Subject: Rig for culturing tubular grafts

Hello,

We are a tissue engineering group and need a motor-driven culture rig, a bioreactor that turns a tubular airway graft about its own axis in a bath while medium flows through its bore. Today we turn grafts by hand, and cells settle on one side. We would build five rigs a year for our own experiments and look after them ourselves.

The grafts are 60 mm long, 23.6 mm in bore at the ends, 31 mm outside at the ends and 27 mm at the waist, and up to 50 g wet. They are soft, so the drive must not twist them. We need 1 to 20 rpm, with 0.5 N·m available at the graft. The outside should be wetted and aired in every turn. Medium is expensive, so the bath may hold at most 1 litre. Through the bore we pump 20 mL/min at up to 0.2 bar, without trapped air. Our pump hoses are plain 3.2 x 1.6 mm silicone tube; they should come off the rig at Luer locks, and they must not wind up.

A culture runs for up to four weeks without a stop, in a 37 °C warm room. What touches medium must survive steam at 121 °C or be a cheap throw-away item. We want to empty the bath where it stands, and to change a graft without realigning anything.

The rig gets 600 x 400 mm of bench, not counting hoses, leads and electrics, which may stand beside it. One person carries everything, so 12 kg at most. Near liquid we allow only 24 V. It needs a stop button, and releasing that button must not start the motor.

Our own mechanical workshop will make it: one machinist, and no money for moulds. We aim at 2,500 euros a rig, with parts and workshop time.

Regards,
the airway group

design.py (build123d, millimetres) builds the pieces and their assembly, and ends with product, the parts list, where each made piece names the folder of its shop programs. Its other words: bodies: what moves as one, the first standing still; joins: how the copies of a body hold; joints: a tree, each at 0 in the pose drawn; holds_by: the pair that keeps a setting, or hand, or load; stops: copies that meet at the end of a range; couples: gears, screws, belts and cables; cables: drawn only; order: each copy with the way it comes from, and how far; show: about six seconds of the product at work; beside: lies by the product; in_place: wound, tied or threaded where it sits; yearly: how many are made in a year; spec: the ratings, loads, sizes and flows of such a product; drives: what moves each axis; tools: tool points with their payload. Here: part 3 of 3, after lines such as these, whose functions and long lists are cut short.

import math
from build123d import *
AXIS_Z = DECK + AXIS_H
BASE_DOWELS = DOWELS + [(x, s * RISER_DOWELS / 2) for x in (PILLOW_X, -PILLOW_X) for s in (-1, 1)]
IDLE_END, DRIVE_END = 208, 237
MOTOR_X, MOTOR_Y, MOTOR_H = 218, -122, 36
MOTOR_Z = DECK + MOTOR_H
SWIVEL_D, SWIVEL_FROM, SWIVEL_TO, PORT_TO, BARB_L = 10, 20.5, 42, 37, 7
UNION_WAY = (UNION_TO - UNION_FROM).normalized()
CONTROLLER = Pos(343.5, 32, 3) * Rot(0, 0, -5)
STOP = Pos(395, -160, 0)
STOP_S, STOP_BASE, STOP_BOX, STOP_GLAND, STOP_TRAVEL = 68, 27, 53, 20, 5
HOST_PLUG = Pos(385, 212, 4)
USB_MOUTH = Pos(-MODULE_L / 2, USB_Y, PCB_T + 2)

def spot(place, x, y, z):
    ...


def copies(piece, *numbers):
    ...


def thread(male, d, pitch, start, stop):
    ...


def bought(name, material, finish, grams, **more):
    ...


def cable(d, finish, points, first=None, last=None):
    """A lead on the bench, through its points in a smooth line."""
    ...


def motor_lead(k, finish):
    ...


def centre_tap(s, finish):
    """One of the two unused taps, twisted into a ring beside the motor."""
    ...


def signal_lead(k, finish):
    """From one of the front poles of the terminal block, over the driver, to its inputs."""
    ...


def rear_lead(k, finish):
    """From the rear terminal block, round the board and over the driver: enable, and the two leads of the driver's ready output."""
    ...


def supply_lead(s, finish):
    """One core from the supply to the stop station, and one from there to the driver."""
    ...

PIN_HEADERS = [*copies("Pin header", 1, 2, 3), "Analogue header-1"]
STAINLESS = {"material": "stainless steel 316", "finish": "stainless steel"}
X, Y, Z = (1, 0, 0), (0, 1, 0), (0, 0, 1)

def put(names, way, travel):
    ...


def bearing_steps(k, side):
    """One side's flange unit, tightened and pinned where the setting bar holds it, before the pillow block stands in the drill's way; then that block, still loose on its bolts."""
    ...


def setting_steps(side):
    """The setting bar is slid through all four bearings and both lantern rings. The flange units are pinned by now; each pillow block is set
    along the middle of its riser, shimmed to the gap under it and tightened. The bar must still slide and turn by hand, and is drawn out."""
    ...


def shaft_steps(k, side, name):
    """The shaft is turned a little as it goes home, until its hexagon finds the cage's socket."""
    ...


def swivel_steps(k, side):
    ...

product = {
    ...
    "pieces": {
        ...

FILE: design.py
        "Dog screw": bought("set screw with dog point M6 x 8, ISO 4028, stainless", "stainless steel 316", "stainless steel", 1.2, threads=[thread(True, 6, 1, (0, 0, 0), (0, 0, -5))]),
        "Base washer": bought("large washer ISO7093 M8, 24 x 2, stainless", "stainless steel 316", "stainless steel", 6.3),
        "Bracket washer": bought("large or penny washer M5, 20 x 1.2, zinc steel", "zinc steel", "zinc steel", 2.8),
        "Bracket bolt": bought("hex flange bolt M5 x 20, class 8.8, zinc plated, DIN 6921", "steel, class 8.8", "zinc steel", 5.4, threads=[thread(True, 5, 0.8, (0, 0, -1.6), (0, 0, -20))]),
        "Port O-ring": {"bought": "ORING 8x1", "material": "silicone", "finish": "#b04030 rubber"},
        "Nose O-ring": {"bought": "ORING 14x1.5", "material": "silicone", "finish": "#b04030 rubber"},
        "Face O-ring": {"bought": "ORING 14x1.5", "material": "silicone", "finish": "#b04030 rubber"},
        **{piece: {"bought": size, **STAINLESS} for piece, size in {
            "Foot screw": "ISO7045 M4x12", "Block screw": "ISO4017 M8x25", "Flange washer": "ISO7089 M8", "Flange screw": "ISO4762 M8x30",
            "Pillow bolt": "ISO4017 M8x50", "Pillow nut": "ISO4032 M8", "Grub screw": "ISO4026 M6x5", "Rod nut": "ISO7040 M6",
            "Motor pulley screw": "ISO4026 M4x10", "Motor washer": "ISO7089 M4",
            "Lid screw": "ISO4762 M8x20", "Guard screw": "ISO4762 M4x30", "Upper motor screw": "ISO7045 M4x35", "Lower motor screw": "ISO4762 M4x12", "Upper motor nut": "ISO10511 M4", "Lower motor nut": "ISO4032 M4"}.items()},
    },
    "bodies": {
        "frame": ["Base plate-1"],
        "spindle": ["Drive shaft-1", "Idle shaft-1", "Drive liner-1", "Idle liner-1", "Graft-1", "Driven pulley-1", "Pulley circlip-1", *copies("Grub screw", 1, 2, 3, 4), *copies("Rod nut", 1, 2, 3, 4),
                    *[f"{p}-{k}" for p in ("Flange inner ring", "Pillow inner ring", "Nose O-ring", "Wear sleeve", "Dog screw", "Cage end", "Tie rod", "Graft tie",
                                           "Shaft adapter", "Face O-ring", "Swivel rotor") for k in (1, 2)]],
        "rotor": ["Motor rotor-1", "Motor pulley-1", "Motor pulley screw-1"],
        "stop button": ["Stop head-1"],
    },
    "joins": [
        *[[f"Dowel-{k}", "Base plate-1", "press"] for k in range(1, len(BASE_DOWELS) + 1)],
        ["Wear sleeve-1", "Drive shaft-1", "press"], ["Wear sleeve-2", "Idle shaft-1", "press"],
        *[[f"Lip seal-{k}", "Bath block-1", "press"] for k in (1, 2)],
        *[[f"Flange pin-{k}", "Bath block-1", "press"] for k in (1, 2, 3, 4)],
        ["Drive liner-1", "Drive shaft-1", "press"], ["Idle liner-1", "Idle shaft-1", "press"],
        *[["Graft-1", f"Cage end-{k}", "press"] for k in (1, 2)],  # stretched over their spigots
        *[[f"Graft tie-{k}", "Graft-1", "tie"] for k in (1, 2)],
        *[[f"Swivel strap-{k}", f"Swivel body-{k}", "glue"] for k in (1, 2)],
        ["Return tube-1", "Swivel body-1", "press"], ["Link tube-1", "Swivel body-2", "press"], ["Port tube-1", "Port connector-1", "press"],  # stretched over barbs
        ["Link tube-1", "Union nut-1", "press"], ["Feed tube-1", "Union nut-2", "press"],  # gripped by the nuts' ferrules
        *[[header, "Interface board-1", "solder"] for header in PIN_HEADERS],
        *[[header, "Controller module-1", "press"] for header in PIN_HEADERS], ["USB plug-1", "USB socket-1", "press"],  # plugged into spring contacts
        *[[f"Lamp-{k}", "Controller module-1", "solder"] for k in (1, 2)],
        ["Terminal block-1", "Interface board-1", "solder"], ["Rear terminal block-1", "Interface board-1", "solder"],
        *[[part, "Interface board-1", "solder"] for part in ("Relay-1", "Board button-1", "Board button-2", "Speed trimmer-1")],
    ],
    "joints": [
        {"name": "spin", "type": "hinge", "on": "frame", "moves": "spindle", "at": [0, 0, AXIS_Z], "axis": X},
        {"name": "motor", "type": "hinge", "on": "frame", "moves": "rotor", "at": [MOTOR_X, MOTOR_Y, MOTOR_Z], "axis": X},
        {"name": "stop", "type": "slide", "on": "frame", "moves": "stop button", "at": list(spot(STOP, 0, 0, STOP_BOX)), "axis": [0, 0, -1], "range": [0, STOP_TRAVEL], "holds_by": ["Stop head-1", "Stop lid-1"]},
    ],
    "stops": [{"joint": "stop", "at": at, "between": ["Stop head-1", "Stop lid-1"]} for at in (0, STOP_TRAVEL)],
    "couples": [{"follows": "motor", "drive": "spin", "between": ["Motor pulley-1", "Driven pulley-1"], "belt": "Belt-1"}],
    # The belt's working pull of 28 N sets the rating. With 38 N a strand, friction 0.3 and the 40 degree vee it slips at 2.3 N m, or 1.6 once it has relaxed by 30 percent;
    # the motor stalls at about 1.9. 120 degrees a second are 20 rpm.
    "drives": [{"joint": "spin", "by": ["Motor stator-1", "Motor rotor-1"], "rated": 0.95, "peak": 1.3, "speed": 120, "brake": False}],
    "tools": [{"on": "Cage end-1", "at": [0, 0, AXIS_Z], "payload_kg": 0.05}],
    # Rails:   24 V, 2.5 A from the desk supply -> stop station (an NC contact in each core) -> driver V+ and 0 V.
    #          5 V, 0.5 A from a computer -> red USB cable -> controller module -> pin headers -> interface board.
    # Motor:   driver A+, A-, B+, B- -> black, green, red and blue leads, 1.4 A a phase; the yellow and white centre taps stay insulated.
    # Driver:  interface board's terminal blocks -> green (+5 V through the relay), two yellow (step, direction) and a white lead (enable), 12 mA each.
    #          At 1600 pulses a motor turn, the controller's 47 to 933 pulses a second give 1 to 20 rpm; the board's trimmer sets the rate, its run button starts and stops.
    # Stop:    the button opens the driver's 24 V. The driver's ready output (a grey and a brown lead, 2 mA) opens with it, so the board's self-holding relay drops, cuts
    #          the +5 V of the driver's inputs and tells the controller, which leaves its run state. Neither releasing the button nor the supply's return restarts the
    #          motor: that takes the reset button, then the run button.
    # There is no brake, encoder, sensor or fan: the motor stalls at about 55 N on the belt.
    "cables": [
        *[motor_lead(k, finish) for k, finish in enumerate(("black plastic", "#18604c plastic", "#c82848 plastic", "#24307c plastic"))],
        centre_tap(1, "#d8c840 plastic"), centre_tap(-1, "white plastic"),
        *[signal_lead(k, finish) for k, finish in enumerate(("#c8c030 plastic", "#c8c030 plastic", "#48a030 plastic"))],
        *[rear_lead(k, finish) for k, finish in enumerate(("white plastic", "grey plastic", "#6a4428 plastic"))],
        *supply_lead(1, "red plastic"), *supply_lead(-1, "black plastic"),
        cable(4, "#a82028 plastic", [spot(CONTROLLER * USB_MOUTH, -28, 0, 0), spot(CONTROLLER * USB_MOUTH, -34, 0, 0), (253, 68, 4), (221, 105, 2.2), (216, 140, 2.2), (234, 181, 2.2), (272, 207, 2.2),
                                     spot(HOST_PLUG, -45, 0, 0), spot(HOST_PLUG, -29, 0, 0)], True, True),
    ],
    "order": [
        {"put": ["Base plate-1"]},
        *[put([f"Foot-{k}", f"Foot washer-{k}"], (0, 0, -1), 15) for k in (1, 2, 3, 4)],
        put(copies("Foot screw", 1, 2, 3, 4), (0, 0, -1), 20),
        put(copies("Dowel", *range(1, len(BASE_DOWELS) + 1)), Z, 20),
        {"group": "bath", "steps": [{"put": ["Bath block-1"]}, put(copies("Insert", 1, 2, 3, 4), (0, 0, -1), 20), put(copies("Insert", 5, 6), X, 20), put(copies("Insert", 7, 8), (-1, 0, 0), 20), put(copies("Insert", 9, 10), Z, 20),
                                    put(["Lip seal-1"], X, 25), put(["Lip seal-2"], (-1, 0, 0), 25), put(["Lantern ring-1"], X, 20), put(["Lantern ring-2"], (-1, 0, 0), 20),
                                    put(["Face O-ring-3"], Y, 10), put(["Drain coupling-1"], Y, 20)]},
        put(["@bath"], Z, 80),
        put(copies("Base washer", 1, 2, 3, 4), (0, 0, -1), 10), put(copies("Block screw", 1, 2, 3, 4), (0, 0, -1), 30),
        *bearing_steps(1, 1), *bearing_steps(2, -1),
        *setting_steps(1), *setting_steps(-1),
        {"group": "cage", "steps": [{"put": ["Cage end-2"]}, put(["Graft-1"], X, 25), put(copies("Tie rod", 1, 2), X, 90), put(["Cage end-1"], X, 25),
                                    put(copies("Rod nut", 1, 2), X, 15), put(copies("Rod nut", 3, 4), (-1, 0, 0), 15), {"put": copies("Graft tie", 1, 2), "in_place": "tied"}]},
        put(["@cage"], Z, 80),  # to change the graft: bath drained, lid, guard and belt off, the pillow blocks' grub screws loose, both shafts back to their stops; the cage lies on its saddles
        {"group": "motor unit", "steps": [
            {"put": ["Motor bracket-1"]}, put(["Nut plate-1"], Z, 70),
            put(["Motor front cap-1", "Motor stator-1", "Motor rear cap-1", *copies("Motor coil", *range(1, 9)), *copies("Motor bearing", 1, 2), "Motor rotor-1"], (-1, 0, 0), 95),
            put(copies("Upper motor screw", 1, 2), X, 40), put(copies("Upper motor nut", 1, 2), (-1, 0, 0), 85),
            put(copies("Motor washer", 1, 2), (-1, 0, 0), 85), put(copies("Lower motor screw", 1, 2), (-1, 0, 0), 90), put(copies("Lower motor nut", 1, 2), X, 10),
            put(["Motor pulley-1"], X, 22), put(["Motor pulley screw-1"], Y, 20)]},
        put(["@motor unit"], Z, 90),
        put(copies("Bracket washer", 1, 2, 3, 4), (0, 0, -1), 10), put(copies("Bracket bolt", 1, 2, 3, 4), (0, 0, -1), 25),
        *shaft_steps(1, 1, "Drive"), *shaft_steps(2, -1, "Idle"),  # the drive shaft passes through the motor bracket's upright
        put(["Driven pulley-1"], X, 35), put(["Pulley circlip-1"], X, 25),
        {"put": ["Belt-1"], "in_place": "wound"},  # welded first, then stretched over the rims
        put(["Belt guard-1"], X, 50), put(copies("Guard screw", 1, 2, 3), X, 40),
        put(["Bath lid-1"], Z, 60), put(copies("Lid screw", 1, 2), Z, 30),
        *swivel_steps(1, 1), *swivel_steps(2, -1),
        put(["Port O-ring-1"], (0, -1, 0), 10), put(["Luer adapter-1"], (0, -1, 0), 25), put(["Port connector-1"], (0, -1, 0), 15), put(["Port tube-1"], (0, -1, 0), 12),
        put(["Return tube-1"], X, 10), put(["Link tube-1"], (-1, 0, 0), 12),
        put(["Union body-1", "Union nut-1", "Union nut-2"], UNION_WAY, 26), put(["Feed tube-1"], UNION_WAY, 26),
        put(["Driver heat sink-1", "Driver cover-1", "Driver power terminal-1", "Driver signal terminal-1"], X, 60),
        put(["Controller module-1", "USB socket-1", "Lamp-1", "Lamp-2"], Z, 30),
        {"group": "interface", "steps": [{"put": ["Interface board-1"]}, put(PIN_HEADERS, (0, 0, -1), 10), put(["Terminal block-1", "Rear terminal block-1", "Relay-1", "Board button-1", "Board button-2", "Speed trimmer-1"], Z, 10)]},
        put(["@interface"], Z, 20),
        put(["USB plug-1"], spot(CONTROLLER, -1, 0, 0) - CONTROLLER.position, 10), put(["Host plug-1"], Z, 20),
        put(["Stop base-1", "Stop lid-1", "Stop head-1"], Z, 30), put(["Power supply-1"], Z, 30),
        {"put": copies("Cable tie", 1, 2, 3), "in_place": "tied"},
    ],
    "show": [{"move": {"spin": 90}, "seconds": 1.5}, {"move": {"spin": 630}, "seconds": 4.5, "steady": True}],
    "beside": ["Driver heat sink-1", "Controller module-1", "Stop base-1", "Power supply-1", "Host plug-1"],
    "spec": {
        "grams": 9980,
        "volts": 24, "watts": 25,
        "loads": [{"joint": "spin", "newton_metres": 0.5}],
        "flows": [{"of": "water", "bar": 0.2, "in": [-IDLE_END - SWIVEL_TO + 4, 0, AXIS_Z], "out": [DRIVE_END + SWIVEL_TO - 4, 0, AXIS_Z], "bore": 1}],
    },
}
